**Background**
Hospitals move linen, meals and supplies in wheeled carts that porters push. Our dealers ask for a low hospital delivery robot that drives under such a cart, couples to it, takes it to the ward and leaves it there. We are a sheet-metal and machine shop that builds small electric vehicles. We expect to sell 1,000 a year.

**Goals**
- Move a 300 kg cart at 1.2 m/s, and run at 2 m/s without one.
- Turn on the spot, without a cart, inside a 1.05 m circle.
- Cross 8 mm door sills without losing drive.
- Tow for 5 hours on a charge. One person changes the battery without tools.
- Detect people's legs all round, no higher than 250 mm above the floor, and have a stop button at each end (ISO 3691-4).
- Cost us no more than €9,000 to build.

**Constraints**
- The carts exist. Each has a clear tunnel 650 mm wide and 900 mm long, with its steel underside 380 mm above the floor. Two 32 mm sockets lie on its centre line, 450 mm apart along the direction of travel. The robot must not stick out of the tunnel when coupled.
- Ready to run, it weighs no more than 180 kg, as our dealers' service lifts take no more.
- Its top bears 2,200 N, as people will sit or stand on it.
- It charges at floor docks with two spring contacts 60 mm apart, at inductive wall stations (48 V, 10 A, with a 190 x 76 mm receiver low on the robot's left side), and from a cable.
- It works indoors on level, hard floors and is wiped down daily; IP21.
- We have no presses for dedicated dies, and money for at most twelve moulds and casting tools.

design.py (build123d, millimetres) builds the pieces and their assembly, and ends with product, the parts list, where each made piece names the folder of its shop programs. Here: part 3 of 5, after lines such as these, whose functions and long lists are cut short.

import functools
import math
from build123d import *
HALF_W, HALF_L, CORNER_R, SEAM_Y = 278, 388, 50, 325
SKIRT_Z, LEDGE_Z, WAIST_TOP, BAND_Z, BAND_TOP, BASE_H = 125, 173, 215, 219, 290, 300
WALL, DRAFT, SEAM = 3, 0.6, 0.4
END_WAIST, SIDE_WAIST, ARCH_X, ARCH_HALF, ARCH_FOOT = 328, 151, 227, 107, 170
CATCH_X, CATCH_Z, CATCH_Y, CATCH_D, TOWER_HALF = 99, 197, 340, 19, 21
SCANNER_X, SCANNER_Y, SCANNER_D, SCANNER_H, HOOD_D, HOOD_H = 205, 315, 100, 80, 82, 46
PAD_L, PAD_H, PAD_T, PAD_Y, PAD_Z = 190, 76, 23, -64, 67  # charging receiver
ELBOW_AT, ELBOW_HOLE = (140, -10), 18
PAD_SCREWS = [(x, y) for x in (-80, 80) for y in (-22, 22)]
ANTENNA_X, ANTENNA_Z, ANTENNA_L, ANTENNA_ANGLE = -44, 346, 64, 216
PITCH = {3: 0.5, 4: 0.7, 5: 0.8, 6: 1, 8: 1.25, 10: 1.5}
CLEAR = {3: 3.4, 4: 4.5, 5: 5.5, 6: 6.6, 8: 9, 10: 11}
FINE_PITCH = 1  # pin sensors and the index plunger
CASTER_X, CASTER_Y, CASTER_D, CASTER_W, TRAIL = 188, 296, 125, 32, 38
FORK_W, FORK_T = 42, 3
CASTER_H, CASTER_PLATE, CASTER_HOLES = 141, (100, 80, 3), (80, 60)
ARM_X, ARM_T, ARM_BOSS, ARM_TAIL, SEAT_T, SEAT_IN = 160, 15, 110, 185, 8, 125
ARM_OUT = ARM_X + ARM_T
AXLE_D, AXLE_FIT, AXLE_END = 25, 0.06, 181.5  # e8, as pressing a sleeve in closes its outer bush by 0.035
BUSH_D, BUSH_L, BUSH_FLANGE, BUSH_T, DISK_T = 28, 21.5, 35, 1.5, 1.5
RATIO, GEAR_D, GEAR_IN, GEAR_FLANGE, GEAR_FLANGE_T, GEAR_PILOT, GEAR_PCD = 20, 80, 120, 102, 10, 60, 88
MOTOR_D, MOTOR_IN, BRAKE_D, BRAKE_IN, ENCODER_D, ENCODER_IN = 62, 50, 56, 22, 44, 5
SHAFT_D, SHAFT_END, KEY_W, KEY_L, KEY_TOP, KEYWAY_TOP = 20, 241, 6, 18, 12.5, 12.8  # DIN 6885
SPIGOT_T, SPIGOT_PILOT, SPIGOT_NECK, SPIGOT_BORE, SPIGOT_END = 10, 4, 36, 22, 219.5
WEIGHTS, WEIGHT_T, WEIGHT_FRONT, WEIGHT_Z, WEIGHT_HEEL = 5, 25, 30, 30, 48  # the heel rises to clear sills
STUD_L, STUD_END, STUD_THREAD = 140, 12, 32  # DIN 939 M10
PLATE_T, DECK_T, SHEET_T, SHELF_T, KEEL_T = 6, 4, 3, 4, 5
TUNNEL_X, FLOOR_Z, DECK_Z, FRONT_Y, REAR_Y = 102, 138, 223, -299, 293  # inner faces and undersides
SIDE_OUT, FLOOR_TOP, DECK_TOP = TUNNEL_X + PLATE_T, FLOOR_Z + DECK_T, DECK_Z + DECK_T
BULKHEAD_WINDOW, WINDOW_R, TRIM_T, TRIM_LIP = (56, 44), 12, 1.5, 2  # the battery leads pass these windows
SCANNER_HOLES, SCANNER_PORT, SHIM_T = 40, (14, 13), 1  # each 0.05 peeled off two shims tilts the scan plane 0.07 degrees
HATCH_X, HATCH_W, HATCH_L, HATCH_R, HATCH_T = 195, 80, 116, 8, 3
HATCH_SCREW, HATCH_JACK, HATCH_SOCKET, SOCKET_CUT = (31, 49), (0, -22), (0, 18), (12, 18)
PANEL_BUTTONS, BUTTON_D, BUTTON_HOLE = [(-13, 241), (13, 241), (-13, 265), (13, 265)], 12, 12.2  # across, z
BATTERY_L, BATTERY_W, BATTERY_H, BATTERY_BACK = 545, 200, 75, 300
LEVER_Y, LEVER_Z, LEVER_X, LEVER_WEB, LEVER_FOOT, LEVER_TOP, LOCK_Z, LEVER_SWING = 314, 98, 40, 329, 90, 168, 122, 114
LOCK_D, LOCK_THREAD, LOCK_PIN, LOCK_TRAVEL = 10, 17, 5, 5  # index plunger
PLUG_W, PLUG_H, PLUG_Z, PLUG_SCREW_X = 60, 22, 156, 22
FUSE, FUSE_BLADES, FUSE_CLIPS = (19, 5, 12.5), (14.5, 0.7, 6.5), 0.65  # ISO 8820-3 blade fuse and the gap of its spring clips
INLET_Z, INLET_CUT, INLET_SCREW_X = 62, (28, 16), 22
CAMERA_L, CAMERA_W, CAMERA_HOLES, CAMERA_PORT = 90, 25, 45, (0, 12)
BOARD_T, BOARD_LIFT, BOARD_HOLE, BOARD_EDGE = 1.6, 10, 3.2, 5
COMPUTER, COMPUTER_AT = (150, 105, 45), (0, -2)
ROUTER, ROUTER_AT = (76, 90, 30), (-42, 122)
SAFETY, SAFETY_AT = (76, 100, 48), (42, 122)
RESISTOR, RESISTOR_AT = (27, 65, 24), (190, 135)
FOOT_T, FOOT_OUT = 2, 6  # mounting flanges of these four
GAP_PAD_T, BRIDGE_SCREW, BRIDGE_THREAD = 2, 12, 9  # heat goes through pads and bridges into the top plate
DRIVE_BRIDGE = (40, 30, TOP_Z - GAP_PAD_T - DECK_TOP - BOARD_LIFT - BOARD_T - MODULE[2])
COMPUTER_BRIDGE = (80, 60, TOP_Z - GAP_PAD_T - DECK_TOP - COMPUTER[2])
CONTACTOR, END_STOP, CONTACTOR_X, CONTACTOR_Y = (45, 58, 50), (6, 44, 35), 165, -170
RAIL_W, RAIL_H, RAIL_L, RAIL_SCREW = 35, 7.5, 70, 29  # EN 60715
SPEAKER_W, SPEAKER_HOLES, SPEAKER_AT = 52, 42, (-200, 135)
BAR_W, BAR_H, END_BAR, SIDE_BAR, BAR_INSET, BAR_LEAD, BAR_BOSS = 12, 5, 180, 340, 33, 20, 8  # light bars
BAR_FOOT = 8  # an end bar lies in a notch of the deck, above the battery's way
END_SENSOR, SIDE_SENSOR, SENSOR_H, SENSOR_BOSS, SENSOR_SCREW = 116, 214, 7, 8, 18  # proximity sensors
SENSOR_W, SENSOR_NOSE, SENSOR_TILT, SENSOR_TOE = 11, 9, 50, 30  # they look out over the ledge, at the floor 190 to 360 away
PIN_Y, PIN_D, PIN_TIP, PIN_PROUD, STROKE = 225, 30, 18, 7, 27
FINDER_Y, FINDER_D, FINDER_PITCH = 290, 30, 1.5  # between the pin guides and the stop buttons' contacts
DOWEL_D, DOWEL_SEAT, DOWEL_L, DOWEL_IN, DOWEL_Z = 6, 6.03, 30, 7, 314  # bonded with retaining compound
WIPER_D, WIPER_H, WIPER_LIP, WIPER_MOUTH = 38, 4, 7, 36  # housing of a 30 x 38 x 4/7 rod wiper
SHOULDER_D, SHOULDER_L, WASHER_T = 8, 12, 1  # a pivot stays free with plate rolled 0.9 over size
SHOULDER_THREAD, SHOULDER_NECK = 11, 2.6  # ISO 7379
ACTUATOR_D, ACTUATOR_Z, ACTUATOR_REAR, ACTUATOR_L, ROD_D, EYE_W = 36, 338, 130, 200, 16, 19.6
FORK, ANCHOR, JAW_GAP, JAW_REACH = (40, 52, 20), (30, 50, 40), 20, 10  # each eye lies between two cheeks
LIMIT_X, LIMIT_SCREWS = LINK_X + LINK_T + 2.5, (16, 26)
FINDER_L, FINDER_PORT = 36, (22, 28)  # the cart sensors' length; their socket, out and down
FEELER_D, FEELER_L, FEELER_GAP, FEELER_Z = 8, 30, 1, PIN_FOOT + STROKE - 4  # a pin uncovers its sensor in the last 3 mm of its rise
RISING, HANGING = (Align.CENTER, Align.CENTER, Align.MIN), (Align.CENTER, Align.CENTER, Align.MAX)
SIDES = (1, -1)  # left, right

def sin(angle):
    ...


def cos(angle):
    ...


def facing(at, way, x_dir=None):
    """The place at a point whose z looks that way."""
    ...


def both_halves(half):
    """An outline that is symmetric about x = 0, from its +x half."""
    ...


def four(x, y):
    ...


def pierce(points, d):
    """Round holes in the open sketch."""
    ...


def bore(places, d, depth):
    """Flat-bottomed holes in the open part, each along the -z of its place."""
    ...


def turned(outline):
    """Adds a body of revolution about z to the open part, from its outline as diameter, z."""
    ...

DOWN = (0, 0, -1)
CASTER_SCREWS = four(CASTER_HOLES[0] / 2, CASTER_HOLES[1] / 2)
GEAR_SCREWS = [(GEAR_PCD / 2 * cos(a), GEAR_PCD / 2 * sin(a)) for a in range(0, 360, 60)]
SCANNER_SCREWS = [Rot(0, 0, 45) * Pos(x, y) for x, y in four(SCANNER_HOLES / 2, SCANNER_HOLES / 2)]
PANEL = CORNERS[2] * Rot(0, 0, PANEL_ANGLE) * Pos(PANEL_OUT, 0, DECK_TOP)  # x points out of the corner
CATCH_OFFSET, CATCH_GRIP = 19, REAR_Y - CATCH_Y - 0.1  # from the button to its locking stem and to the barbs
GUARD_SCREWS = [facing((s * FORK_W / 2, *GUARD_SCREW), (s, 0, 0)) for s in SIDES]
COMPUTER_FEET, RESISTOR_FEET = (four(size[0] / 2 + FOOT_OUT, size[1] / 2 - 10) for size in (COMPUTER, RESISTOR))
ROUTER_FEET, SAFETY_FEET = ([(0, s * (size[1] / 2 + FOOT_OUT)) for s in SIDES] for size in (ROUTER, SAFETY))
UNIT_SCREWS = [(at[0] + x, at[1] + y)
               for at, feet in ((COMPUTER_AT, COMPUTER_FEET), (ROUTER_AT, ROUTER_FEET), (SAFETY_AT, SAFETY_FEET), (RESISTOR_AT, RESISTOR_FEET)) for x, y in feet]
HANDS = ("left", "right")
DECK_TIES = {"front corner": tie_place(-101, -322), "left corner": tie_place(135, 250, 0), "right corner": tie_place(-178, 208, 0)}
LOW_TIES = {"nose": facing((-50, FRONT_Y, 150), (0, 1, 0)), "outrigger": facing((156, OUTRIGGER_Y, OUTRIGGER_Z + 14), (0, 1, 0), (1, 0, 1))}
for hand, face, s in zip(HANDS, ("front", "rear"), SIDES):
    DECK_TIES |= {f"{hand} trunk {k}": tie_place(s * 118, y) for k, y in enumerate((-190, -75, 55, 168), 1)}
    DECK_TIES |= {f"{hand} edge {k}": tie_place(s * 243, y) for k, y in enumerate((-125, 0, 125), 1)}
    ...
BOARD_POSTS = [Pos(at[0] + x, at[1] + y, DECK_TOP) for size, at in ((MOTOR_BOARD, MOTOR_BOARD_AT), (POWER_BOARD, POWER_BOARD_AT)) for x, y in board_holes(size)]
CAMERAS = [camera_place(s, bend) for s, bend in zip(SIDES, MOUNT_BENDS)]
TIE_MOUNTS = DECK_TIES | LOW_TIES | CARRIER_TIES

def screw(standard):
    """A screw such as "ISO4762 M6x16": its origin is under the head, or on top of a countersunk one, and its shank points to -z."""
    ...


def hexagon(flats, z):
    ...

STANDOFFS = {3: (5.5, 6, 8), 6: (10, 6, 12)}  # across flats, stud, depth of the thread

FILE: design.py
def make_pivot_bush():
    with BuildPart() as bush:
        turned([(AXLE_D, BUSH_T), (BUSH_FLANGE, BUSH_T), (BUSH_FLANGE, 0), (BUSH_D, 0), (BUSH_D, BUSH_T - BUSH_L), (AXLE_D, BUSH_T - BUSH_L)])
    return bush.part


def make_wiper():
    """Drawn free: its bead grips the seat, and its lip stands out of the housing and grips the pin."""
    with BuildPart() as wiper:
        turned([(PIN_D + 1, 0), (WIPER_D, 0), (WIPER_D + 0.4, WIPER_H / 2), (WIPER_D, WIPER_H), (WIPER_MOUTH - 1, WIPER_H), (PIN_D + 0.6, WIPER_LIP),
                (PIN_D - 0.8, WIPER_LIP - 0.5), (PIN_D + 1, WIPER_H)])
    return wiper.part


def make_dowel():
    with BuildPart() as dowel:
        Cylinder(DOWEL_D / 2, DOWEL_L, align=RISING)
        chamfer(dowel.edges().filter_by(GeomType.CIRCLE), 0.6)
    return dowel.part


@functools.cache
def grommet(hole):
    with BuildPart() as part:
        rim = hole + round(hole / 9)
        turned([(hole - 10, -2), (rim, -2), (rim, 0), (hole, 0), (hole, DECK_T), (rim, DECK_T), (rim, DECK_T + 2), (hole - 10, DECK_T + 2)])
    return part.part


@functools.cache
def edge_trim(window, t):
    """It lines a window in a plate that stands on z = 0."""
    with BuildPart() as trim:
        for out, z, high, mode in ((0, 0, t, Mode.ADD), (TRIM_LIP, -TRIM_T, TRIM_T, Mode.ADD), (TRIM_LIP, t, TRIM_T, Mode.ADD),
                                   (-TRIM_T, -TRIM_T, t + 2 * TRIM_T, Mode.SUBTRACT)):
            with BuildSketch(Plane.XY.offset(z)):
                RectangleRounded(window[0] + 2 * out, window[1] + 2 * out, WINDOW_R + out)
            extrude(amount=high, mode=mode)
    return trim.part


@functools.cache
def gap_pad(bridge):
    """As squeezed, under its bridge."""
    with BuildPart() as pad:
        with Locations((0, 0, -bridge[2])):
            Box(*bridge[:2], GAP_PAD_T, align=HANGING)
    return pad.part


def make_weight_stud():
    """Its origin is where it leaves the arm."""
    with BuildPart() as stud:
        turned([(0, -STUD_END), (8, -STUD_END), (10, 1 - STUD_END), (10, STUD_L - 1), (8, STUD_L), (0, STUD_L)])
    return stud.part


def make_tie_mount():
    with BuildPart() as mount:
        Box(19, 19, 1.5, align=RISING)
        Box(8, 12, 5, align=RISING)
        with Locations((0, 0, 1.5)):
            Box(8, 6, 2, align=RISING, mode=Mode.SUBTRACT)
    return mount.part


# ---------------------------------------------------------------- bought: casters
CROWN_Z = CASTER_D + 2  # underside of the fork's crown


def make_caster_plate():
    under = CASTER_H - CASTER_PLATE[2]
    with BuildPart() as plate:
        with BuildSketch(Plane.XY.offset(under)):
            RectangleRounded(*CASTER_PLATE[:2], 8)
            pierce(CASTER_SCREWS, CLEAR[8])
        extrude(amount=CASTER_PLATE[2])
        turned([(0, under), (50, under), (58, under - 3.9), (12, under - 3.9), (12, CROWN_Z - 0.1), (18, CROWN_Z - 0.1), (14, CROWN_Z - 3), (0, CROWN_Z - 3)])  # upper race and king pin
    return plate.part


def make_caster_fork():
    top, axle = CROWN_Z + FORK_T, CASTER_D / 2
    with BuildPart() as fork:
        with BuildSketch(Plane.YZ) as side:
            Polygon((-30, top), (-30, top - 14), (TRAIL - 6, axle - 14), (TRAIL + 14, axle - 10), (32, top), align=None)
            fillet(side.vertices().sort_by(Axis.Y)[:2], 10)
        extrude(amount=FORK_W / 2, both=True)
        with Locations((0, 0, CROWN_Z)):
            Box(FORK_W - 2 * FORK_T, CASTER_D, CASTER_D, align=HANGING, mode=Mode.SUBTRACT)
        turned([(0, top), (60, top), (58, top + 4), (0, top + 4)])  # lower race
        bore([(0, 0, top + 4)], 12.2, 4 + FORK_T)
        with Locations(facing((0, TRAIL, axle), (1, 0, 0))):  # axle sleeve
            Cylinder(6, FORK_W)
            Cylinder(4.1, FORK_W, mode=Mode.SUBTRACT)
        bore(GUARD_SCREWS, 3, FORK_T)
    return fork.part


def make_caster_wheel():
    hub, rim = FORK_W / 2 - FORK_T - 0.2, CASTER_W / 2 - 1
    half = [(12.1, hub), (30, hub), (36, rim - 2), (CASTER_D - 34, rim - 3), (CASTER_D - 30, rim), (CASTER_D - 22, rim), (CASTER_D - 22, 4), (CASTER_D - 18, 4)]
    with BuildPart() as wheel:
        turned(half + [(d, -z) for d, z in reversed(half)])
    return wheel.part


def make_caster_tread():
    with BuildPart() as tread:
        with BuildSketch(Plane.XZ) as section:
            with Locations((CASTER_D / 2, 0)):
                Rectangle(11, CASTER_W, align=(Align.MAX, Align.CENTER))
            fillet(section.vertices().group_by(Axis.X)[-1], 8)
        revolve(axis=Axis.Z)
        add(make_caster_wheel(), mode=Mode.SUBTRACT)
    return tread.part


# ---------------------------------------------------------------- bought: gearmotor
def make_gearbox_case():
    face, nose = ARM_X - GEAR_FLANGE_T, ARM_OUT - SPIGOT_PILOT - 1
    with BuildPart() as case:
        turned([(20, GEAR_IN), (GEAR_D, GEAR_IN), (GEAR_D, face), (GEAR_FLANGE, face), (GEAR_FLANGE, ARM_X), (GEAR_PILOT - 0.03, ARM_X),
                (GEAR_PILOT - 0.03, nose - 1), (GEAR_PILOT - 2, nose),
                (35, nose), (35, nose - 6), (SHAFT_D + 0.06, nose - 6), (SHAFT_D + 0.06, face), (64, face), (64, GEAR_IN + 3), (20, GEAR_IN + 3)])
        bore([(x, y, ARM_X) for x, y in GEAR_SCREWS], 6, GEAR_FLANGE_T)
    return case.part


def make_gearbox_output():
    """The planet carrier and its keyed shaft."""
    face = ARM_X - GEAR_FLANGE_T - 0.1
    with BuildPart() as output:
        turned([(0, GEAR_IN + 16), (13, GEAR_IN + 16), (13, GEAR_IN + 3.1), (62, GEAR_IN + 3.1), (62, face), (SHAFT_D - 0.02, face),
                (SHAFT_D - 0.02, SHAFT_END - 1), (SHAFT_D - 2, SHAFT_END), (0, SHAFT_END)])
        with Locations((0, 0, SHAFT_END - 1)):
            Box(KEY_TOP, KEY_W - 0.02, KEY_L, align=(Align.MIN, Align.CENTER, Align.MAX), mode=Mode.SUBTRACT)
            Box(KEY_TOP - KEY_W, KEY_W - 0.02, KEY_L, align=(Align.MIN, Align.CENTER, Align.MAX))
    return output.part


def make_shaft_key():
    with BuildPart() as key:
        with Locations((KEY_TOP, 0, SHAFT_END - 1)):
            Box(KEY_W, KEY_W - 0.02, KEY_L, align=(Align.MAX, Align.CENTER, Align.MAX))
    return key.part


def make_motor_stator():
    a, b = MOTOR_IN, GEAR_IN
    with BuildPart() as stator:
        turned([(28, a), (MOTOR_D, a), (MOTOR_D, b), (28, b), (28, b - 8), (52, b - 8), (52, b - 12), (31, b - 12), (31, a + 12), (52, a + 12), (52, a + 8), (28, a + 8)])
    return stator.part


def make_motor_rotor():
    """Shaft, magnets and sun pinion."""
    a, b = MOTOR_IN + 8.1, GEAR_IN - 8.1
    with BuildPart() as rotor:
        turned([(0, ENCODER_IN + 5), (8, ENCODER_IN + 5), (8, MOTOR_IN), (11.95, MOTOR_IN), (11.95, a), (16, a), (16, a + 4), (30, a + 4), (30, b - 4),
                (16, b - 4), (16, b), (11.95, b), (11.95, GEAR_IN + 15), (0, GEAR_IN + 15)])
    return rotor.part


def make_brake():
    with BuildPart() as brake:
        turned([(12, BRAKE_IN), (BRAKE_D, BRAKE_IN), (BRAKE_D, MOTOR_IN), (12, MOTOR_IN), (12, MOTOR_IN - 2.8), (48, MOTOR_IN - 2.8), (48, MOTOR_IN - 7.2),
                (12, MOTOR_IN - 7.2)])
    return brake.part


def make_encoder():
    with BuildPart() as encoder:
        turned([(0, ENCODER_IN), (ENCODER_D, ENCODER_IN), (ENCODER_D, BRAKE_IN), (ENCODER_D - 8, BRAKE_IN), (ENCODER_D - 8, ENCODER_IN + 4), (0, ENCODER_IN + 4)])
    return encoder.part


# ---------------------------------------------------------------- bought: supply, sensors and controls
def make_battery():
    with BuildPart() as battery:
        Box(BATTERY_W, BATTERY_L, BATTERY_H, align=(Align.CENTER, Align.MAX, Align.MIN))
        fillet(battery.edges().filter_by(Axis.Y) + battery.edges().group_by(Axis.Y)[0], 5)
        with BuildSketch(Plane.XY.offset(BATTERY_H - 30)):  # handle
            RectangleRounded(120, 42, 10)
            RectangleRounded(104, 30, 5, mode=Mode.SUBTRACT)
        extrude(amount=12)
        with BuildSketch(Plane((0, -BATTERY_L / 2, BATTERY_H / 2))):  # rubbing strips, ramped at both ends
            run = BATTERY_L / 2 - 60
            Polygon(*both_halves([(BATTERY_W / 2, -run - 15), (TUNNEL_X - 0.6, -run), (TUNNEL_X - 0.6, run), (BATTERY_W / 2, run + 15)]), align=None)
        extrude(amount=6, both=True)
    return battery.part


def make_battery_connector():
    with BuildPart() as plug:
        Box(PLUG_W, PLUG_H, LEVER_WEB - BATTERY_BACK, align=HANGING)
        fillet(plug.edges().filter_by(Axis.Z), 3)
        bore([(s * PLUG_SCREW_X, 0) for s in SIDES], 4, 10)
        with Locations(facing((0, -PLUG_H / 2, LEVER_Y - LEVER_WEB), (0, -1, 0))):  # fuse clips
            Box(FUSE_BLADES[0], FUSE_CLIPS, FUSE_BLADES[2], align=HANGING, mode=Mode.SUBTRACT)
    return plug.part


def make_main_fuse():
    with BuildPart() as fuse:
        Box(*FUSE, align=RISING)
        Box(*FUSE_BLADES, align=HANGING)
    return fuse.part


def make_charging_socket():
    with BuildPart() as socket:
        with BuildSketch():
            RectangleRounded(2 * INLET_SCREW_X + 12, INLET_CUT[1] + 6, 5)
            pierce([(s * INLET_SCREW_X, 0) for s in SIDES], CLEAR[4])
        extrude(amount=3)
        with BuildSketch(Plane.XY.offset(10)):
            RectangleRounded(*INLET_CUT, 3)
        extrude(amount=-26)
        bore([(s * 6, 0, 10) for s in SIDES], 7, 12)
    return socket.part


def make_charging_receiver():
    with BuildPart() as pad:
        with BuildSketch():
            RectangleRounded(PAD_L, PAD_H, 8)
        extrude(amount=PAD_T)
        fillet(pad.edges().group_by(Axis.Z)[-1], 3)
        bore([facing((x, y, 0), DOWN) for x, y in PAD_SCREWS], 4, 10)
    return pad.part


def make_receiver_elbow():
    x, y = ELBOW_AT
    with BuildPart() as elbow:
        with Locations((x, y)):
            Cylinder(14, PAD_T - 1, align=RISING)
        fillet(elbow.edges().group_by(Axis.Z)[-1], 6)
        with Locations((x, y)):
            Cylinder(ELBOW_HOLE / 2 - 0.3, WALL + 2, align=HANGING)
        with Locations(facing((PAD_L / 2, y, 10), (1, 0, 0))):
            Cylinder(8, x - PAD_L / 2, align=RISING)
            Cylinder(9.5, 12, align=RISING)
    return elbow.part


def make_scanner():
    """It hangs from z = 0 and looks along +x."""
    r, body = SCANNER_D / 2, SCANNER_H - HOOD_H
    with BuildPart() as scanner:
        with BuildSketch() as outline:
            Rectangle(SCANNER_D, SCANNER_D)
            fillet(outline.vertices().group_by(Axis.X)[-1], r - 0.5)
            fillet(outline.vertices().group_by(Axis.X)[0], 16)
        extrude(amount=-body)
        turned([(0, -body), (HOOD_D, -body), (HOOD_D - 6, 12 - SCANNER_H), (HOOD_D, 8 - SCANNER_H), (HOOD_D, 2 - SCANNER_H), (HOOD_D - 4, -SCANNER_H), (0, -SCANNER_H)])
        with Locations((-r, 0, -body)):  # spine in the blind sector
            Box(16, 30, HOOD_H - 8, align=(Align.MIN, Align.CENTER, Align.MAX))
        bore(SCANNER_SCREWS, 5, 9)
        bore([facing((-r, s * SCANNER_PORT[0], -SCANNER_PORT[1]), (-1, 0, 0)) for s in SIDES], 8, 7)  # M8 sockets
    return scanner.part


def make_camera():
    with BuildPart() as camera:
        with BuildSketch():
            SlotOverall(CAMERA_L, CAMERA_W)
        extrude(amount=CAMERA_W)
        fillet(camera.edges().group_by(Axis.Z)[-1], 2)
        bore([(x, 0, CAMERA_W) for x in (-28, -8, 14, 28)], 9, 1)  # lenses and projector
        with Locations((CAMERA_PORT[0], CAMERA_W / 2, CAMERA_PORT[1])):  # USB-C socket
            Box(8.4, 13, 2.6, mode=Mode.SUBTRACT)
        bore([facing((s * CAMERA_HOLES / 2, 0, 0), DOWN) for s in SIDES], 3, 5)
    return camera.part


# Sockets of the boxed units, in each unit's own coordinates: plug, mouth, way out.
SOCKET_ROOM = {"USB-A": (13, 5.7), "RJ45": (14, 13.4), "Micro-Fit 2x2": (7.4, 7.4), "SMA": (8.4, 8.4),
               **{f"pluggable 3.81 {pins}": (3.81 * pins + 1.2, 11.4) for pins in range(2, 10)}}  # their mouths
COMPUTER_PORTS = {**{f"{hand} camera": ("USB-A", (s * 14, -COMPUTER[1] / 2, 36), (0, -1, 0)) for hand, s in zip(HANDS, SIDES)},
                  "scanners": ("RJ45", (COMPUTER[0] / 2, -12, 34), (1, 0, 0)),
                  "router": ("RJ45", (-COMPUTER[0] / 2, 22, 32), (-1, 0, 0)), "supply": ("Micro-Fit 2x2", (COMPUTER[0] / 2, 8, 16), (1, 0, 0))}
ROUTER_PORTS = {"computer": ("RJ45", (-ROUTER[0] / 2, -28, 21), (-1, 0, 0)), "supply": ("Micro-Fit 2x2", (20, ROUTER[1] / 2, 22), (0, 1, 0)),
                **{f"{hand} antenna": ("SMA", (s * 20, -32, ROUTER[2]), (0, 0, 1)) for hand, s in zip(HANDS, SIDES)}}
SAFETY_PORTS = {
    **{name: (f"pluggable 3.81 {pins}", (x, SAFETY[1] / 2, 38), (0, 1, 0)) for name, pins, x in (("supply", 3, -27), ("carrier", 7, 20))},
    **{name: ("RJ45", (s * SAFETY[0] / 2, y, 39), (s, 0, 0)) for name, s, y in (("computer", 1, -39), ("front fields", 1, -21), ("rear fields", -1, 36))},
    **{name: (f"pluggable 3.81 {pins}", (s * SAFETY[0] / 2, y, z), (s, 0, 0)) for name, pins, s, y, z in (
        ("K4", 4, 1, -37, 18), ("K3", 4, 1, -18, 18), ("drives", 8, 1, 9, 18), ("front scanner", 4, 1, 36, 18), ("encoders", 9, 1, 7, 39),
        ("release", 4, 1, 37, 39), ("stops", 4, -1, -8, 39), ("rear scanner", 4, -1, 14, 39))}}


def boxed_unit(size, feet, ports):
    with BuildPart() as unit:
        Box(*size, align=RISING)
        fillet(unit.edges().filter_by(Axis.Z), 3)
        with BuildSketch():
            with Locations(*feet):
                RectangleRounded(2 * FOOT_OUT + 4, 2 * FOOT_OUT + 4, 2)
            pierce(feet, CLEAR[4])
        extrude(amount=FOOT_T)
        for plug, at, way in ports.values():
            with Locations(facing(at, way)):
                Box(*SOCKET_ROOM[plug], 2.5, align=HANGING, mode=Mode.SUBTRACT)
    return unit.part


def make_computer():
    return boxed_unit(COMPUTER, COMPUTER_FEET, COMPUTER_PORTS)


def make_router():
    return boxed_unit(ROUTER, ROUTER_FEET, ROUTER_PORTS)


def make_safety_controller():
    return boxed_unit(SAFETY, SAFETY_FEET, SAFETY_PORTS)


def make_braking_resistor():
    with BuildPart() as resistor:
        add(boxed_unit(RESISTOR, RESISTOR_FEET, {}))
        with Locations((0, 0, RESISTOR[2])), GridLocations(4, 0, 5, 1):  # cooling fins
            Box(2, RESISTOR[1], 3, align=HANGING, mode=Mode.SUBTRACT)
    return resistor.part


def make_mounting_rail():
    half = [(13.5, 0), (13.5, RAIL_H - 1), (RAIL_W / 2, RAIL_H - 1), (RAIL_W / 2, RAIL_H), (12.5, RAIL_H), (12.5, 1)]
    with BuildPart() as rail:
        with BuildSketch(Plane.YZ):
            Polygon(*both_halves(half), align=None)
        extrude(amount=RAIL_L / 2, both=True)
        bore([(s * RAIL_SCREW, 0, 1) for s in SIDES], CLEAR[4], 1)
    return rail.part


RAIL_CLAW = [(RAIL_W / 2 + x, RAIL_H - z) for x, z in ((0.1, 0), (0.1, 1.05), (-0.6, 1.05), (0.6, 3.5), (2.1, 3.5), (2.1, 0))]


def make_end_stop():
    wide, long, high = END_STOP
    with BuildPart() as stop:
        with BuildSketch(Plane.YZ):
            Polygon(*both_halves([*RAIL_CLAW, (long / 2, RAIL_H), (long / 2, high - 6), (long / 2 - 6, high)]), align=None)
        extrude(amount=wide / 2, both=True)
    return stop.part


def make_contactor():
    wide, long, high = CONTACTOR
    half = [*RAIL_CLAW, (long / 2, RAIL_H), (long / 2, high - 8), (long / 2 - 12, high - 8), (long / 2 - 12, high)]
    with BuildPart() as contactor:
        with BuildSketch(Plane.YZ):
            Polygon(*both_halves(half), align=None)
        extrude(amount=wide / 2, both=True)
        bore([(x, s * (long / 2 - 6), high - 8) for x in range(-18, 19, 9) for s in SIDES], 6, 3)  # terminal screws
    return contactor.part


def make_loudspeaker():
    with BuildPart() as speaker:
        with BuildSketch():
            RectangleRounded(SPEAKER_W, SPEAKER_W, 5)
            pierce(four(SPEAKER_HOLES / 2, SPEAKER_HOLES / 2), CLEAR[3])
            pierce([(0, 0)], 44)
        extrude(amount=FOOT_T)
        turned([(44, FOOT_T), (48, FOOT_T), (32, 14), (38, 14), (38, 28), (0, 28), (0, 10), (16, 10)])
    return speaker.part


def make_side_light_bar():
    with BuildPart() as bar:
        Box(SIDE_BAR, BAR_W, BAR_H, align=HANGING)
        fillet(bar.edges().filter_by(Axis.X).group_by(Axis.Z)[0], 3)
        with Locations((SIDE_BAR / 2 - BAR_LEAD, 0)):  # its lead's bush
            Cylinder(BAR_BOSS / 2, DECK_T, align=RISING)
    return bar.part


def make_end_light_bar():
    """Its foot is stuck on top of the deck, whose underside is z = 0."""
    with BuildPart() as bar:
        with Locations((0, 0, DECK_T + FOOT_T)):
            Box(END_BAR, BAR_W, BAR_H, align=HANGING)
        fillet(bar.edges().filter_by(Axis.X).group_by(Axis.Z)[0], 2)
        with Locations((0, (BAR_W + BAR_FOOT) / 2, DECK_T)):
            Box(END_BAR, BAR_FOOT, FOOT_T, align=RISING)
    return bar.part


def make_proximity_sensor():
    """Its window slants down and out along -x; its lead leaves through the boss that locates it in the deck."""
    window = facing((-SENSOR_NOSE, 0, -0.5), (-sin(SENSOR_TILT), 0, -cos(SENSOR_TILT)))
    with BuildPart() as sensor:
        with Locations((-SENSOR_NOSE, 0)):
            Box(SENSOR_NOSE + SENSOR_SCREW + SENSOR_W / 2, SENSOR_W, SENSOR_H, align=(Align.MIN, Align.CENTER, Align.MAX))
        fillet(sensor.edges().filter_by(Axis.Z).group_by(Axis.X)[-1], 4)
        with Locations(window):
            Box(2 * SENSOR_W, 4 * SENSOR_H, SENSOR_H, align=RISING, mode=Mode.SUBTRACT)
        bore([window * Pos(s * 2.5, -4) for s in SIDES], 3, 0.5)  # emitter and receiver
        Cylinder(SENSOR_BOSS / 2, DECK_T, align=RISING)
        bore([(SENSOR_SCREW, 0)], 3, 5.5)
    return sensor.part

def make_catch():
    """A push-button lock: two barbed leaves in its stem snap out behind the bulkhead, and the button frees them."""
    behind = CATCH_GRIP
    with BuildPart() as catch:
        turned([(0, 5), (14, 5), (16, 3.5), (CATCH_D, 3.5), (CATCH_D, -WALL), (0, -WALL)])
        with BuildSketch(Plane.XY.offset(-WALL)):
            with Locations((3, 0)):
                RectangleRounded(28, 24, 4)
        extrude(amount=-24)
        with Locations((CATCH_OFFSET - 2, 0, -WALL - 24)):
            Box(18, 16, 9, align=RISING)
        with Locations((CATCH_OFFSET, 0, behind + PLATE_T + 0.1)):
            Cylinder(6, 16, align=RISING)
            Cylinder(4, PLATE_T + 0.1, align=HANGING)
        with Locations((CATCH_OFFSET, 0, behind)):
            Cone(3, 4, 6, align=HANGING)
        with Locations((CATCH_OFFSET, 0, behind + 20)):  # slot for the leaves
            Box(12, 3, 26, align=HANGING, mode=Mode.SUBTRACT)
        with Locations((CATCH_OFFSET, 0, behind + 19.5)):  # the web that they straddle
            Box(2.4, 3, 25.5, align=HANGING)
    return catch.part


def make_catch_spring():
    leaf = [(3.7, 20), (3.7, 0.3), (4.5, -0.6), (2.6, -5)]
    with BuildPart() as spring:
        with BuildSketch(Plane.XZ):
            Polygon(*both_halves(leaf + [(x - 0.5, min(z, 19.5)) for x, z in reversed(leaf)]), align=None)
        extrude(amount=1.5, both=True)
    return spring.part


def make_push_button():
    with BuildPart() as button:
        turned([(0, 2.5), (9, 2.5), (9, 1.5), (14, 1.5), (14, 0), (BUTTON_D, 0), (BUTTON_D, -12), (10, -12), (10, -18), (0, -18)])
    return button.part


def make_key_switch():
    with BuildPart() as switch:
        add(make_push_button())
        with BuildSketch(Plane.YZ):  # its key
            Rectangle(5, 8, align=(Align.CENTER, Align.MIN))
            with Locations((0, 13)):
                RectangleRounded(16, 14, 5)
        extrude(amount=1, both=True)
    return switch.part


def make_release_switch():
    with BuildPart() as switch:
        turned([(0, 6), (26, 6), (29, 4), (29, 0), (22, 0), (22, -12), (20, -12), (20, -34), (0, -34)])
        Box(24, 6, 16, rotation=(0, 0, 45), align=RISING)
    return switch.part


def make_lock_body():
    """Its origin is under the hexagon."""
    with BuildPart() as body:
        Cylinder(LOCK_D / 2, LOCK_THREAD, align=HANGING)
        extrude(hexagon(13, 0), amount=6)
        bore([(0, 0, 6)], LOCK_PIN + 0.06, 6 + LOCK_THREAD)
    return body.part


def make_lock_pin():
    tip = -LOCK_THREAD - LOCK_TRAVEL
    with BuildPart() as pin:
        turned([(0, tip), (LOCK_PIN - 0.8, tip), (LOCK_PIN, tip + 0.4), (LOCK_PIN, 6.3), (13, 6.3), (13, 12), (21, 18), (21, 21), (12, 25.5), (0, 26.3)])
    return pin.part


def make_antenna_jack():
    """A bulkhead coupler; its flange lies under z = 0."""
    with BuildPart() as jack:
        Cylinder(3.175, 10, align=RISING)
        Cylinder(3.175, 5, align=HANGING)
        extrude(hexagon(9.5, 0), amount=-2)
    return jack.part


def make_antenna():
    with BuildPart() as antenna:
        turned([(6.35, 3), (9, 3), (9, 16), (0, 16), (0, 7), (6.35, 7)])
        with Locations(facing((0, 0, 12), (1, 0, 0))):
            Cone(3.6, 2.5, ANTENNA_L - 2, align=RISING)
    return antenna.part


def feed_through(columns):
    """A feed-through that snaps into a compartment cover."""
    wide, long = SOCKET_CUT
    half = [(wide / 2, -12), (wide / 2, -3), (wide / 2 + 0.6, -0.05), (wide / 2, -0.05), (wide / 2, HATCH_T), (wide / 2 + 2, HATCH_T), (wide / 2 + 2, HATCH_T + 2)]
    with BuildPart() as socket:
        with BuildSketch(Plane.XZ):
            Polygon(*both_halves(half), align=None)
        extrude(amount=long / 2, both=True)
        with Locations((0, 0, HATCH_T + 2), (0, 0, -6)):
            Box(7.4, 3 * columns + 1.4, 6, align=HANGING, mode=Mode.SUBTRACT)
    return socket.part


def make_module_socket():
    return feed_through(4)


def make_stop_socket():
    return feed_through(2)


def make_stop_body():
    with BuildPart() as body:
        turned([(0, 5), (18.3, 5), (18.3, 11), (27.5, 11), (29.5, 10), (29.5, 0), (22, 0), (22, -13), (0, -13)])
    return body.part


def make_stop_head():
    with BuildPart() as head:
        with Locations((0, 0, 16)):
            Cylinder(20, 15, align=RISING)
        fillet(head.edges().group_by(Axis.Z)[-1], 8)
        with Locations((0, 0, 10)):
            Cylinder(9, 6, align=RISING)
    return head.part


def make_stop_contacts():
    with BuildPart() as contacts:
        with Locations((0, 0, -13)):
            Box(29.5, 24, 6, align=HANGING)
        with Locations((0, 5, -19), (0, -5, -19)):
            Box(38, 9.7, 28, align=HANGING)
    return contacts.part


def make_cart_sensor():
    """It is screwed flush into the carrier's deck with anaerobic sealant, which also locks the thread."""
    with BuildPart() as sensor:
        Cylinder(FINDER_D / 2, FINDER_L, align=HANGING)
        with Locations(facing((0, 0, -FINDER_PORT[1]), (1, 0, 0))):  # M5 socket
            Cylinder(2.5, FINDER_PORT[0], align=RISING)
    return sensor.part


def make_pin_sensor():
    with BuildPart() as sensor:
        Cylinder(FEELER_D / 2, FEELER_L, align=RISING)
    return sensor.part


def make_limit_sensor():
    with BuildPart() as sensor:
        with BuildSketch(Plane.XZ):
            Polygon((0, 0), (31, 0), (31, FOOT_T), (11, FOOT_T), (11, 38), (0, 38), align=None)
        extrude(amount=6, both=True)
        bore([(x, 0, FOOT_T) for x in LIMIT_SCREWS], CLEAR[3], FOOT_T)
    return sensor.part


def actuator_eye(z, toward):
    with Locations((0, 0, z + 3 * toward)):
        Box(EYE_W, ROD_D, ROD_D + 6)
    bore([facing((EYE_W / 2, 0, z), (1, 0, 0))], SHOULDER_D + 0.05, EYE_W)


def make_actuator():
    """Motor, gears and screw in one tube; its origin is the rear eye."""
    end = ACTUATOR_L - 14
    with BuildPart() as actuator:
        turned([(0, 14), (ACTUATOR_D, 14), (ACTUATOR_D, 125), (26, 130), (26, end), (ROD_D + 0.1, end), (ROD_D + 0.1, 125), (0, 125)])
        actuator_eye(0, 1)
    return actuator.part


def make_actuator_rod():
    with BuildPart() as rod:
        turned([(0, 125.2), (ROD_D, 125.2), (ROD_D, ACTUATOR_L - 14), (0, ACTUATOR_L - 14)])
        actuator_eye(ACTUATOR_L, -1)
    return rod.part


# ---------------------------------------------------------------- parts list
# Screws that have no lock nut are fitted with medium threadlocker; those beside PC-ABS have a nylon patch instead.
SCREWS = {
    "Caster screw": "ISO7380 M8x12", "Caster axle bolt": "ISO4017 M8x55", "Gearbox screw": "ISO4762 M6x35", "Ring screw": "ISO4762 M6x16",
    "Stay screw": "ISO7380 M6x12", "Cover screw": "ISO7380 M6x12", "Band screw": "ISO7380 M4x8", "Bumper screw": "ISO7380 M6x12",
    "Top plate screw": "ISO10642 M8x20", "Compartment screw": "ISO10642 M3x8", "Scanner screw": "ISO7380 M5x12", "Camera screw": "ISO7380 M3x6",
    "Bracket screw": "ISO4762 M5x8", "Panel screw": "ISO7380 M3x8", "Block screw": "ISO7380 M5x14", "Contact screw": "ISO10642 M5x30",
    "Socket screw": "ISO4762 M4x10", "Connector screw": "ISO7380 M4x10", "Board screw": "ISO7380 M3x6", "Lamp screw": "ISO7380 M3x5",
    "Unit screw": "ISO7380 M4x6", "Rail screw": "ISO7380 M4x6", "Speaker screw": "ISO7380 M3x6", "Sensor screw": "ISO7380 M3x8",
    "Carrier bolt": "ISO4762 M8x30", "Pillar screw": "ISO10642 M6x20", "Deck screw": "ISO10642 M6x20", "Guide screw": "ISO10642 M5x16",
    "Guard screw": "ISO7380 M3x5", "Strap screw": "ISO7380 M3x5", "Carrier screw": "ISO7380 M3x8", "Fork screw": "ISO10642 M6x20",
    "Bridge screw": "ISO10642 M4x12",
}
RAW = "aluminium"
GREY, DARK, BLACK, ZINC = "#566c78 plastic", "#343e4a paint", "black paint", "zinc steel"
STEEL, STRONG, TURNING, SHEET, PLATE = "mild steel S235", "structural steel S355", "steel C45", "aluminium 5052-H32", "aluminium 6061-T6"
CASTER = "low swivel castor, top plate 100 x 80, 125 x 32 polyurethane, 150 kg"
GEARMOTOR = "brushless motor 48 V 400 W, 3000 rpm rated and 4000 at most, with planetary gearbox 20:1, 24 V brake of 1 Nm and sine-cosine safety encoder"
HUB_BEARING = "ball bearing 6006-2RS C3, 30 x 55 x 13"
STOP_BUTTON = "emergency stop button 22 mm, 40 mm low head, twist release, 2 NC"
PIN_ACTUATOR = "electric linear actuator 24 V 35 W, 700 N, 15 mm/s, stroke 30, self-locking, with end switches"
RECEIVER, CATCH, PLUNGER = "inductive charging receiver 48 V 10 A", "push-button panel catch 19 mm", "index plunger M10x1, pin 5, travel 5, no rest position"
BUTTON, KEY_SWITCH, SELECTOR = "panel push button 12 mm, momentary, 2 A", "panel key switch 12 mm, 2 positions, 1 A", "selector switch 22 mm, 2 positions, 1 NO + 1 NC, 6 A"
JACK = "SMA bulkhead coupler"


def made(material, finish, *names):
    return {name: {"folder": name.lower().replace(" ", "_"), "material": material, "finish": finish} for name in names}


def bought(what, material, finish, grams, *threads):
    return {"bought": what, "material": material, "finish": finish, "grams": grams, "threads": list(threads)}


def thread(d, at, depth, male=False, pitch=None):
    """A thread along z from a point of a bought piece."""
    x, y, z = Vector(at)
    return {"male": male, "d": d, "pitch": pitch or PITCH[d], "from": [x, y, z], "to": [x, y, z + depth]}


def standoff_entry(d, length):
    flats, stud, deep = STANDOFFS[d]
    return bought(f"male-female hexagon standoff M{d} x {length} + {stud}, steel", "steel", ZINC, round(0.0062 * flats**2 * length),
                  thread(d, (0, 0, 0), -stud, True), thread(d, (0, 0, length), -deep))


FRONT_STANDOFF, SIDE_STANDOFF, HATCH_STANDOFF = SEAM_Y + FRONT_Y - PLATE_T, SIDE_WAIST - WALL - SIDE_OUT, BASE_H - HATCH_T - DECK_TOP
PIECES = {
    **made("PC-ABS", GREY, "Front cover", "Rear cover", "Left cover", "Right cover", "Front band", "Rear band", "Side band"),
    **made("PC-ABS", "#23272b plastic", "Plain bumper", "Scanner bumper"),
    **made("PC", "white plastic", "Lens"),
    **made(STEEL, DARK, "Side plate", "Front plate", "Rear bulkhead", "Front floor", "Rear floor", "Front keel", "Rear keel", "Outrigger", "Corner shelf",
           "Deck", "Post", "Switch plate", "Lever ear", "Cover tongue", "Battery runner", "Arch liner"),
    **made(STRONG, DARK, "Rear seat", "Front seat", "Bogie arm"),
    **made(STEEL, BLACK, "Toe guard", "Control panel", "Camera bracket", "Apron stay"),
    **made(STEEL, ZINC, "Battery lever", "Traction weight"),
    **made(STRONG, ZINC, "Bell crank", "Link"),
    **made(TURNING, "blackened steel", "Pivot sleeve", "Hub spigot", "Drive ring", "Pin guide", "Actuator anchor", "Link fork"),
    **made("alloy steel 42CrMo4", "nickel", "Bogie axle", "Cart pin"),
    **made(PLATE, RAW, "Top plate", "Pillar", "Drive bridge", "Computer bridge"),
    **made("aluminium A356", RAW, "Wheel rim"),
    **made(SHEET, RAW, "Compartment cover", "Seam strap"),
    **made(SHEET, DARK, "Carrier floor", "Carrier end wall", "Carrier side wall"),
    **made(PLATE, "#2e3236 paint", "Carrier deck"),
    **made("TPU", "grey rubber", "Tyre"),  # polyurethane, 94 Shore A
    **made("acetal (POM)", "black plastic", "Contact block"),
    **made("copper", "nickel", "Charging contact"),
    **made("spring steel", "spring steel", "Pin spring"),
    **made("FR4", "green", "Power board", "Motor board", "Carrier board", "Lamp board"),
    **{name: {"bought": standard} for name, standard in SCREWS.items()},
    "Caster axle nut": bought("nylon-insert lock nut DIN 985 M8", "steel", ZINC, 5.5, thread(8, (0, 0, 0), 8)),
    "Contact nut": {"bought": "ISO7040 M5"},
    "Clinch nut": {"bought": "CLINCH M6"},
    "Pivot washer": bought("shim washer DIN 988 8 x 14 x 1", "spring steel", "steel", 0.8),
    "Eye nut": {"bought": "ISO7040 M6"},
    "Weight stud": bought(f"stud DIN 939 M10 x {STUD_L}, 8.8", "steel", ZINC, 88, thread(10, (0, 0, 0), -STUD_END, True), thread(10, (0, 0, STUD_L), -STUD_THREAD, True)),
    "Weight nut": bought("nylon-insert lock nut DIN 985 M10", "steel", ZINC, 11, thread(10, (0, 0, 0), 10)),
    "Scanner shim": bought("laminated peel shim washer 5.3 x 15 x 1, layers of 0.05", "stainless steel 304", "stainless steel", 1.2),
    "Pin dowel": bought(f"hardened dowel pin {DOWEL_D} m6 x {DOWEL_L}, steel, ISO 8734", "hardened steel, 60 HRC", "ground steel", 6.7),
    **{name: bought(f"shoulder screw {SHOULDER_D} x {length}, M6, ISO 7379, 12.9", "alloy steel 12.9", "blackened steel", grams,
                    thread(6, (0, 0, -SHOULDER_NECK), SHOULDER_NECK - SHOULDER_THREAD, True))
       for name, length, grams in (("Pivot screw", SHOULDER_L, 12), ("Eye screw", FORK[0], 23), ("Anchor screw", ANCHOR[0], 19))},
    "Limiter": bought("flanged compression limiter sleeve 7 x 9.5 x 3, knurled", "steel", "blackened steel", 1.3),
    "Band limiter": bought("flanged compression limiter sleeve 5.5 x 7.5 x 3, knurled", "steel", "blackened steel", 0.9),
    "Contact sleeve": bought("flanged compression limiter sleeve 5.5 x 7.5 x 8, knurled", "brass", "brass", 1.8),
    "Contact spacer": bought("spacer sleeve 5.3 x 10 x 8", "brass", "brass", 3.8),
    "Front standoff": standoff_entry(6, FRONT_STANDOFF),
    "Side standoff": standoff_entry(6, SIDE_STANDOFF),
    "Board standoff": standoff_entry(3, BOARD_LIFT),
    "Compartment standoff": standoff_entry(3, HATCH_STANDOFF),
    "Pivot bush": bought("flanged composite bush 25 x 28 x 21.5, flange 35", "steel with bronze and PTFE lining", "tin-plated steel", 24),
    "Spacer disk": bought("support washer DIN 988 25 x 35 x 1.5", "spring steel", "steel", 5.5),
    "Axle circlip": bought("shaft circlip DIN 471 25 x 1.2, groove 23.9 x 1.3", "spring steel", "blackened spring steel", 1.8) | {"flexible": True},
    "Hub circlip": bought("shaft circlip DIN 471 30 x 1.5, groove 28.6 x 1.6", "spring steel", "blackened spring steel", 3.2) | {"flexible": True},
    "Hub bearing inner ring": bought(HUB_BEARING, "bearing steel", "steel", 50),
    "Hub bearing outer ring": bought(HUB_BEARING, "bearing steel", "steel", 70),
    "Caster plate": bought(CASTER, "steel", BLACK, 270),
    "Caster fork": bought(CASTER, "steel", BLACK, 340, *(thread(3, p.position, 0) | {"to": list((p * Pos(0, 0, -FORK_T)).position)} for p in GUARD_SCREWS)),
    "Caster wheel": bought(CASTER, "PA6", "black plastic", 260),
    "Caster tread": bought(CASTER, "polyurethane", "grey", 135),
    "Gearbox case": bought(GEARMOTOR, "steel", "steel", 1200, *(thread(6, (x, y, ARM_X), -GEAR_FLANGE_T) for x, y in GEAR_SCREWS)),
    "Gearbox output": bought(GEARMOTOR, "steel", "steel", 780),
    "Shaft key": bought(GEARMOTOR, "steel", "steel", 5),
    "Shaft seal": bought(GEARMOTOR, "rubber NBR", "black rubber", 6),
    "Motor stator": bought(GEARMOTOR, "steel and copper", BLACK, 950),
    "Motor bearing": bought(GEARMOTOR, "bearing steel", "steel", 22),
    "Motor rotor": bought(GEARMOTOR, "steel", "steel", 320),
    "Brake": bought(GEARMOTOR, "steel", ZINC, 400),
    "Brake disc": bought(GEARMOTOR, "steel", "steel", 35),
    "Encoder": bought(GEARMOTOR, "PA6", "black plastic", 35),
    "Encoder disc": bought(GEARMOTOR, "steel", "steel", 8),
    "Battery": bought("lithium-ion battery pack 48 V 34 Ah with protection board, thermistor, CAN, and a precharging main switch worked by its enable loop",
                      "aluminium", BLACK, 14000),
    "Main fuse": bought("blade fuse ISO 8820-3, 25 A, 80 V DC", "PA6", "white plastic", 2),
    "Battery connector": bought("spring-contact battery connector, 2 x 60 A and 4 signal contacts that make last, 3 mm contact travel, with fuse clips",
                                "PA6", "red plastic", 90, *(thread(4, (s * PLUG_SCREW_X, 0), -10) for s in SIDES)),
    "Lock body": bought(PLUNGER, "steel", ZINC, 10, thread(LOCK_D, (0, 0, -1), 1 - LOCK_THREAD, True, FINE_PITCH)),
    "Lock pin": bought(PLUNGER, "steel", "black", 10),
    "Lock nut": {"bought": "ISO4035 M10x1"},
    "Lever nut": {"bought": "ISO7040 M6"},
    "Charging socket": bought("panel charging socket, 2 poles, 60 V 40 A", "PA6", "yellow plastic", 25),
    "Charging receiver": bought(RECEIVER, "PC", "#c4c3c6 plastic", 900, *(thread(4, p, 10) for p in PAD_SCREWS)),
    "Receiver elbow": bought(RECEIVER, "PA6", "white plastic", 25),
    "Scanner": bought("safety laser scanner 24 V 4 W, 275 degrees, 3 m, PL d, fields switched by CIP Safety over Ethernet", "aluminium", "black plastic", 670,
                      *(thread(5, p.position, -9) for p in SCANNER_SCREWS)),
    "Camera": bought("USB stereo depth camera 5 V 3 W, 90 x 25 x 25", "aluminium", "black plastic", 72, *(thread(3, (s * CAMERA_HOLES / 2, 0), 5) for s in SIDES)),
    "Computer": bought("fanless industrial computer 24 V 30 W with CAN, cooled through its lid", "aluminium", RAW, 1000),
    "Router": bought("wireless router 24 V 5 W, 2 ports", "steel", "white paint", 260),
    "Safety controller": bought("safety controller 24 V 6 W, PL e, with two encoder inputs, CAN, and CIP Safety on a 3-port Ethernet switch", "PC", "yellow plastic", 350),
    "Braking resistor": bought("aluminium-housed braking resistor 4.7 ohm, 2 kJ a pulse, with leads", "aluminium", RAW, 115),
    **{f"{name} gap pad": bought(f"thermal pad {size[0]} x {size[1]} x 2.5, 5 W/mK, self-adhesive", "silicone", "grey rubber", round(0.0075 * size[0] * size[1]))
       for name, size in (("Drive", DRIVE_BRIDGE), ("Computer", COMPUTER_BRIDGE))},
    "Mounting rail": bought("top-hat rail EN 60715 35 x 7.5, 70 long", "steel", ZINC, 25),
    "Contactor": bought("mini contactor, 3 poles 20 A and a mirror contact, coil 24 V DC with diode", "PA6", "light grey plastic", 220),
    "End stop": bought("screwless end stop for 35 mm rail, 6 wide", "PA6", "grey plastic", 4),
    "Loudspeaker": bought("full-range loudspeaker 52 x 52, 8 ohm, 5 W", "steel", BLACK, 110),
    "End light bar": bought("addressable LED light bar 5 V 2 W, 180 long, self-adhesive", "PC", "#19a8ff plastic", 15),
    "Side light bar": bought("addressable LED light bar 5 V 3 W, 340 long, self-adhesive", "PC", "#19a8ff plastic", 28),
    "Proximity sensor": bought("time-of-flight proximity sensor 5 V, angled head, 18 degree beam, open drain", "PC", "black plastic", 3, thread(3, (SENSOR_SCREW, 0), -5.5)),
    "Large grommet": bought("rubber grommet, hole 36, bore 26, panel 4", "rubber", "black rubber", 5),
    "Small grommet": bought("rubber grommet, hole 26, bore 16, panel 4", "rubber", "black rubber", 3),
    "Keel grommet": bought("rubber edge grommet, opening 54 x 40, panel 5", "rubber", "black rubber", 4),
    "Bulkhead grommet": bought("rubber edge grommet, opening 56 x 44, panel 6", "rubber", "black rubber", 5),
    "Tie mount": bought("self-adhesive cable tie mount 19 x 19", "PA6", "white plastic", 1),
    "Catch": bought(CATCH, "PA6", "#9fdcff plastic", 35, thread(CATCH_D, (0, 0, 3.5), -6, True, 1)),
    "Catch spring": bought(CATCH, "spring steel", "steel", 0.6) | {"flexible": True},
    "Catch bezel": bought(CATCH, "PA6", "black plastic", 2, thread(CATCH_D, (0, 0, 0), 3.5, False, 1)),
    "Push button": bought(BUTTON, "stainless steel 304", "stainless steel", 6, thread(BUTTON_D, (0, 0, 0), -12, True, 0.75)),
    "Key switch": bought(KEY_SWITCH, "zinc", "chrome", 14, thread(BUTTON_D, (0, 0, 0), -12, True, 0.75)),
    "Button nut": bought("panel nut M12 x 0.75", "brass", "nickel", 1, thread(BUTTON_D, (0, 0, 0), 3, False, 0.75)),
    "Release switch": bought(SELECTOR, "PA6", "black plastic", 30, thread(22, (0, 0, 0), -12, True, 1.5)),
    "Panel nut": bought("panel ring nut M22 x 1.5", "PA6", "grey plastic", 4, thread(22, (0, 0, 0), 6, False, 1.5)),
    "Stop body": bought(STOP_BUTTON, "PA6", "black plastic", 14, thread(22, (0, 0, -0.5), -12.5, True, 1.5)),
    "Stop head": bought(STOP_BUTTON, "PA6", "red plastic", 14),
    "Stop contacts": bought(STOP_BUTTON, "PA6", "grey plastic", 28),
    "Stop disc": bought("emergency stop backing disc 60 mm", "PC", "yellow plastic", 3),
    "Antenna jack": bought(JACK, "brass", "brass", 5, thread(6.35, (0, 0, 0), 10, True, 0.706)),
    "Jack nut": bought("panel nut 1/4-36", "brass", "brass", 0.4, thread(6.35, (0, 0, 0), 2, False, 0.706)),
    "Antenna": bought("right-angle stub antenna 2.4 and 5 GHz, SMA", "TPE", "#7b858c plastic", 8, thread(6.35, (0, 0, 3), 4, False, 0.706)),
    "Module socket": bought("snap-in panel feed-through, Micro-Fit 2x4", "PA6", "black plastic", 6),
    "Stop socket": bought("snap-in panel feed-through, Micro-Fit 2x2", "PA6", "black plastic", 5),
    "Guide bush": bought("wrapped composite bush 30 x 34 x 15", "steel with bronze and PTFE lining", "bronze", 22),
    "Wiper": bought("rod wiper 30 x 38 x 4/7", "rubber NBR", "black rubber", 3),
    "Actuator": bought(PIN_ACTUATOR, "aluminium and steel", RAW, 520),
    "Actuator rod": bought(PIN_ACTUATOR, "stainless steel", "chrome", 110),
    "Cart sensor": bought("inductive proximity sensor M30 x 1.5, short, flush, 24 V PNP NO, range 15", "brass", "light grey", 90,
                          thread(FINDER_D, (0, 0, 0), -20, True, FINDER_PITCH)),
    "Cart sensor nut": bought("sensor lock nut M30 x 1.5", "brass", "nickel", 18, thread(FINDER_D, (0, 0, 0), 5, False, FINDER_PITCH)),
    "Pin sensor": bought("inductive proximity sensor M8 x 1, flush, 24 V PNP NC, range 2", "stainless steel 304", "stainless steel", 8,
                         thread(FEELER_D, (0, 0, 0), FEELER_L, True, FINE_PITCH)),
    "Pin sensor nut": {"bought": "ISO4035 M8x1"},
    "Limit sensor": bought("inductive proximity sensor, block, 24 V PNP NO, range 4", "PBT", "orange plastic", 12),
}


def fastener(name):
    return screw(SCREWS[name])


def copies(name, last, first=1):
    return [f"{name}-{k}" for k in range(first, last + 1)]


def batch(name, k, count):
    """The k-th set of count copies."""
    return copies(name, k * count, (k - 1) * count + 1)


def mounts(*names):
    return [f"Tie mount-{list(TIE_MOUNTS).index(name) + 1}" for name in names]


def each(k, *names):
    return [f"{name}-{k}" for name in names]


# ---------------------------------------------------------------- order of assembly
ABOVE, BELOW, AHEAD, ASTERN, LEFT, RIGHT = (0, 0, 1), DOWN, (0, -1, 0), (0, 1, 0), (1, 0, 0), (-1, 0, 0)
FACES = (AHEAD, LEFT, ASTERN, RIGHT)


def put(names, way=ABOVE, travel=40):
    return {"put": [names] if isinstance(names, str) else names, "from": list(way), "travel": travel}


def normal(place, sign=1):
    return tuple(Plane(place).z_dir * sign)


def caster_steps(k):
    unit = [{"put": each(k, "Caster plate", "Caster fork", "Caster wheel", "Caster tread")}, put(f"Toe guard-{k}", AHEAD, 100),
            put(f"Caster axle bolt-{k}", LEFT, 70), put(f"Caster axle nut-{k}", RIGHT),
            put(f"Guard screw-{2 * k - 1}", LEFT), put(f"Guard screw-{2 * k}", RIGHT)]
    return [{"group": f"caster {k}", "steps": unit}, put(f"@caster {k}", BELOW, 150), put(batch("Caster screw", k, 4), BELOW, 20)]


def gearmotor(k):
    return each(k, "Gearbox case", "Gearbox output", "Shaft seal", "Motor stator", "Motor rotor", "Brake", "Brake disc", "Encoder",
                "Encoder disc") + batch("Motor bearing", k, 2)


def bogie_steps(k, out, inward):
    bearings = [put(each(n, "Hub bearing inner ring", "Hub bearing outer ring"), out) for n in (2 * k - 1, 2 * k)]
    bogie = [{"put": [f"Bogie arm-{k}"]}, put(f"Front seat-{k}"), put(f"Pivot sleeve-{k}", inward), put(f"Pivot bush-{2 * k - 1}", out),
             put(f"Pivot bush-{2 * k}", inward),
             put(gearmotor(k), inward, 100), put(f"Hub spigot-{k}", out, 80), put(batch("Gearbox screw", k, 6), out),
             {"group": f"wheel {k}", "steps": [{"put": [f"Wheel rim-{k}"]}, {"put": [f"Tyre-{k}"], "in_place": "poured"}, *bearings]}, put(f"@wheel {k}", out, 70),
             put(f"Hub circlip-{k}", out), put(f"Shaft key-{k}", ASTERN, 10), put(f"Drive ring-{k}", out), put(batch("Ring screw", k, 6), out), *caster_steps(k),
             put(batch("Weight stud", k, 2), inward), *(put(weight, inward, 170) for weight in batch("Traction weight", k, WEIGHTS)),
             put(batch("Weight nut", k, 2), inward)]
    return [{"group": f"bogie {k}", "steps": bogie}, put(f"@bogie {k}", out, 260), put(f"Spacer disk-{k}", out), put(f"Axle circlip-{k}", out)]


def stop_steps(k, out, inward):
    return [put(f"Stop disc-{k}", out), put(each(k, "Stop body", "Stop head"), out), put(f"Panel nut-{k + 1}", inward), put(f"Stop contacts-{k}", inward),
            put(f"Antenna jack-{k + 2}", inward), put(f"Jack nut-{k + 2}", out), put(f"Antenna-{k}", out)]


def pin_steps(k):
    """The guide is screwed down first; one arm then presses the pin onto its spring while the other pushes the dowel in."""
    return [{"group": f"guide {k}", "steps": [{"put": [f"Pin guide-{k}"]}, put(f"Guide bush-{k}")]}, put(f"@guide {k}", ABOVE, 70),
            put(batch("Guide screw", k, 4), BELOW), put(f"Pin spring-{k}", ABOVE, 70), put(f"Cart pin-{k}", ABOVE, 70),
            *(put(name, LEFT) for name in each(k, "Pin dowel", "Pivot washer", "Bell crank", "Pivot screw")),
            *(put(name, RIGHT) for name in each(k, "Pin sensor", "Pin sensor nut"))]


def scanner_steps(k, out):
    return [{"group": f"scanner {k}", "steps": [{"put": [f"Scanner-{k}"]}, put(batch("Scanner shim", k, 4))]}, put(f"@scanner {k}", out, 150),
            put(batch("Scanner screw", k, 4))]


def finder_steps(k):
    return [{"group": f"cart sensor {k}", "steps": [{"put": [f"Cart sensor-{k}"]}, put(f"Cart sensor nut-{k}")]}, put(f"@cart sensor {k}", BELOW)]


def compartment_steps(k):
    cover = [{"put": [f"Compartment cover-{k}"]}, put(f"Antenna jack-{k}", BELOW), put([f"Jack nut-{k}", SOCKETS[k - 1]])]
    return [{"group": f"compartment {k}", "steps": cover}, put(f"@compartment {k}")]


def with_limiters(name, moulding, way, *more):
    return {"group": name, "steps": [{"put": [moulding]}, put(LIMITERS[moulding], way, 50), *more]}


def clinched(sheet, onto, *sets):
    """A sheet gets its nuts before it is welded on."""
    return [{"group": sheet.lower(), "steps": [{"put": [sheet]}, *(put(nuts, way, 8) for nuts, way in sets)]}, put(f"@{sheet.lower()}", onto)]


def swung_in(cover, s):
    """A side cover is pushed onto the scanner at a slant and swung shut about it."""
    return put(cover, (s * sin(30), s * cos(30), 0), 200) | {"turn": {"at": [s * SCANNER_X, -s * SCANNER_Y, 0], "axis": list(ABOVE), "angle": -30}}


SOCKETS = ["Module socket-1", "Stop socket-1"]  # left, right
HEAT_BRIDGES, GAP_PADS = ([*copies(f"Drive {name}", 2), f"Computer {name}-1"] for name in ("bridge", "gap pad"))
BUMPERS = ["Scanner bumper-1", "Plain bumper-2", "Plain bumper-1", "Scanner bumper-2"]  # corner by corner
LIMITERS = {**{name: batch("Limiter", k, 4) for k, name in enumerate([*BUMPERS, "Left cover-1", "Right cover-1"], 1)}, "Front cover-1": copies("Limiter", 26, 25)}
BANDS = ("Front band-1", "Side band-1", "Rear band-1", "Side band-2")  # face by face
CLINCHED = {**{f"Corner shelf-{k}": (ABOVE, (batch("Clinch nut", k, 4), BELOW)) for k in (1, 2, 3, 4)},
            **{f"Outrigger-{k}": ((x, 0, 0), ([f"Clinch nut-{16 + k}"], (-x, 0, 0)), (batch("Clinch nut", 10 + k, 2), (0, -y, 0)))
               for k, (x, y) in enumerate(four(1, 1), 1)}}
CHASSIS_STEPS = [
    {"put": ["Rear floor-1"]}, put("Side plate-1", LEFT), put("Side plate-2", RIGHT), put("Front floor-1", ABOVE, 100), put("Rear seat-1", LEFT),
    put("Rear seat-2", RIGHT),
    put("Front plate-1", AHEAD), put("Rear bulkhead-1", ASTERN), put(["Front keel-1", "Rear keel-1"], BELOW, 110), put(copies("Lever ear", 2), ASTERN),
    *(step for name in copies("Outrigger", 4) for step in clinched(name, *CLINCHED[name])), put("Deck-1"), put("Switch plate-1", ASTERN), put(copies("Post", 8)),
    *(step for name in copies("Corner shelf", 4) for step in clinched(name, *CLINCHED[name])),
    put("Cover tongue-1", AHEAD), put("Cover tongue-2", ASTERN), put(copies("Battery runner", 2), ASTERN, 140), put(copies("Arch liner", 2), BELOW, 110),
]
RUNNING_GEAR_STEPS = [
    {"put": mounts("nose"), "path": [[0, 20, 0], [-30, 0, 0], [0, 0, -150]]},
    *(put(mounts(name), normal(place), 15) for name, place in LOW_TIES.items() if name != "nose"),
    put("Keel grommet-1", LEFT, 15), put("Keel grommet-2", RIGHT, 15), put("Bulkhead grommet-1", ASTERN),
    {"group": "contacts", "steps": [{"put": ["Contact block-1"]}, put(copies("Contact sleeve", 4)), put(copies("Contact sleeve", 6, 5), BELOW),
                                    put(copies("Charging contact", 2), BELOW), put(copies("Contact screw", 4), BELOW),
                                    put(copies("Contact spacer", 4)), put(copies("Contact nut", 4))]},
    put("@contacts", BELOW), put(copies("Block screw", 2), BELOW), put("Charging socket-1", ASTERN), put(copies("Socket screw", 2), ASTERN),
    {"group": "lever", "steps": [{"put": ["Battery lever-1"]}, put("Battery connector-1", AHEAD), put(copies("Connector screw", 2), ASTERN),
                                 put("Main fuse-1")]},
    put("Battery-1", ASTERN, 600),  # it goes in last of all, over the lowered lever, so that nothing is wired live
    put("@lever", ASTERN), put("Pivot screw-5", LEFT), put("Pivot screw-6", RIGHT),
    *({"put": [f"Lever nut-{k}"], "path": [[-s * 14, 0, 0], [0, 0, -16], [0, 80, 0]]} for k, s in enumerate(SIDES, 1)),
    {"group": "lock", "steps": [{"put": ["Lock body-1", "Lock pin-1"]}, put("Lock nut-1", RIGHT)]}, put("@lock", LEFT, 25),
    *caster_steps(3), *caster_steps(4), put("Bogie axle-1", LEFT, 400), *bogie_steps(1, LEFT, RIGHT), *bogie_steps(2, RIGHT, LEFT),
    *(step for k, (x, y) in enumerate(four(1, 1), 1) for step in (put(f"Apron stay-{k}", (x, 0, 0), 100), put(batch("Stay screw", k, 2), (0, y, 0), 20))),
]
ELECTRIC_STEPS = [
    put(copies("Large grommet", 4) + copies("Small grommet", 2) + mounts(*DECK_TIES)), put("Small grommet-3", BELOW, 20),
    put(copies("End light bar", 2)), *({"put": [f"Side light bar-{k}"], "path": [[0, 0, -DECK_T - 1], [s * 60, 0, 0]]} for k, s in enumerate(SIDES, 1)),
    put(copies("Proximity sensor", 8), BELOW, 20), put(copies("Sensor screw", 8), ABOVE, 12),
    put(copies("Board standoff", len(BOARD_POSTS))), put(["Power board-1", "Motor board-1"]), put(copies("Board screw", len(BOARD_POSTS))),
    put(["Computer-1", "Router-1", "Safety controller-1", "Braking resistor-1", "Loudspeaker-1", *copies("Mounting rail", 2)], ABOVE, 70),
    put(copies("Unit screw", len(UNIT_SCREWS)) + copies("Rail screw", 4) + copies("Speaker screw", 4)),
    put(copies("Contactor", 2), ABOVE, 70), put(copies("End stop", 4), ABOVE, 70),
    *scanner_steps(1, (1, -1, 0)), *scanner_steps(2, (-1, 1, 0)),
    {"group": "cameras", "steps": [{"put": ["Camera bracket-1"]},
                                   *(put(names, normal(p, sign)) for k, p in enumerate(CAMERAS, 1)
                                     for names, sign in ((f"Camera-{k}", 1), (batch("Camera screw", k, 2), -1)))]},
    put("@cameras", AHEAD, 80), put(copies("Bracket screw", 2), AHEAD),
    {"group": "panel", "steps": [{"put": ["Control panel-1"]}, put(["Key switch-1", *copies("Push button", 3)], Plane(PANEL).x_dir),
                                 put(copies("Button nut", 4), -Plane(PANEL).x_dir)]},
    put("@panel", Plane(PANEL).x_dir, 60), put(copies("Panel screw", 2), BELOW, 15), put("Release switch-1", ASTERN, 50), put("Panel nut-1", AHEAD),
    *(put(batch(name, k, count), way) for k, way in enumerate(FACES, 1) for name, count in (("Lamp board", 2), ("Lamp screw", 4))),
    put(copies("Compartment standoff", 8)), *compartment_steps(1), *compartment_steps(2), put(copies("Compartment screw", 8)),
]
BAND_STEPS = [
    *(step for k, (band, way) in enumerate(zip(BANDS, FACES), 1) for step in (
        {"group": f"band {k}", "steps": [{"put": [band]}, put(batch("Lens", k, 2), -Vector(way)), put(batch("Band limiter", k, 4), way)]},
        put(f"@band {k}", way, 80), put(batch("Band screw", k, 4), way))),
    *(step for k, bumper in enumerate(BUMPERS, 1) for step in (with_limiters(f"bumper {k}", bumper, ABOVE), put(f"@bumper {k}", ABOVE, 60))),
    put(copies("Bumper screw", 16), ABOVE, 60),
    {"group": "top", "steps": [{"put": ["Top plate-1"]}, *(step for k, name in enumerate(HEAT_BRIDGES, 1) for step in (put(name, BELOW), put(batch("Bridge screw", k, 2)))),
                               put(GAP_PADS, BELOW)]},
    put("@top", ABOVE, 60), put(copies("Top plate screw", 4)),
]
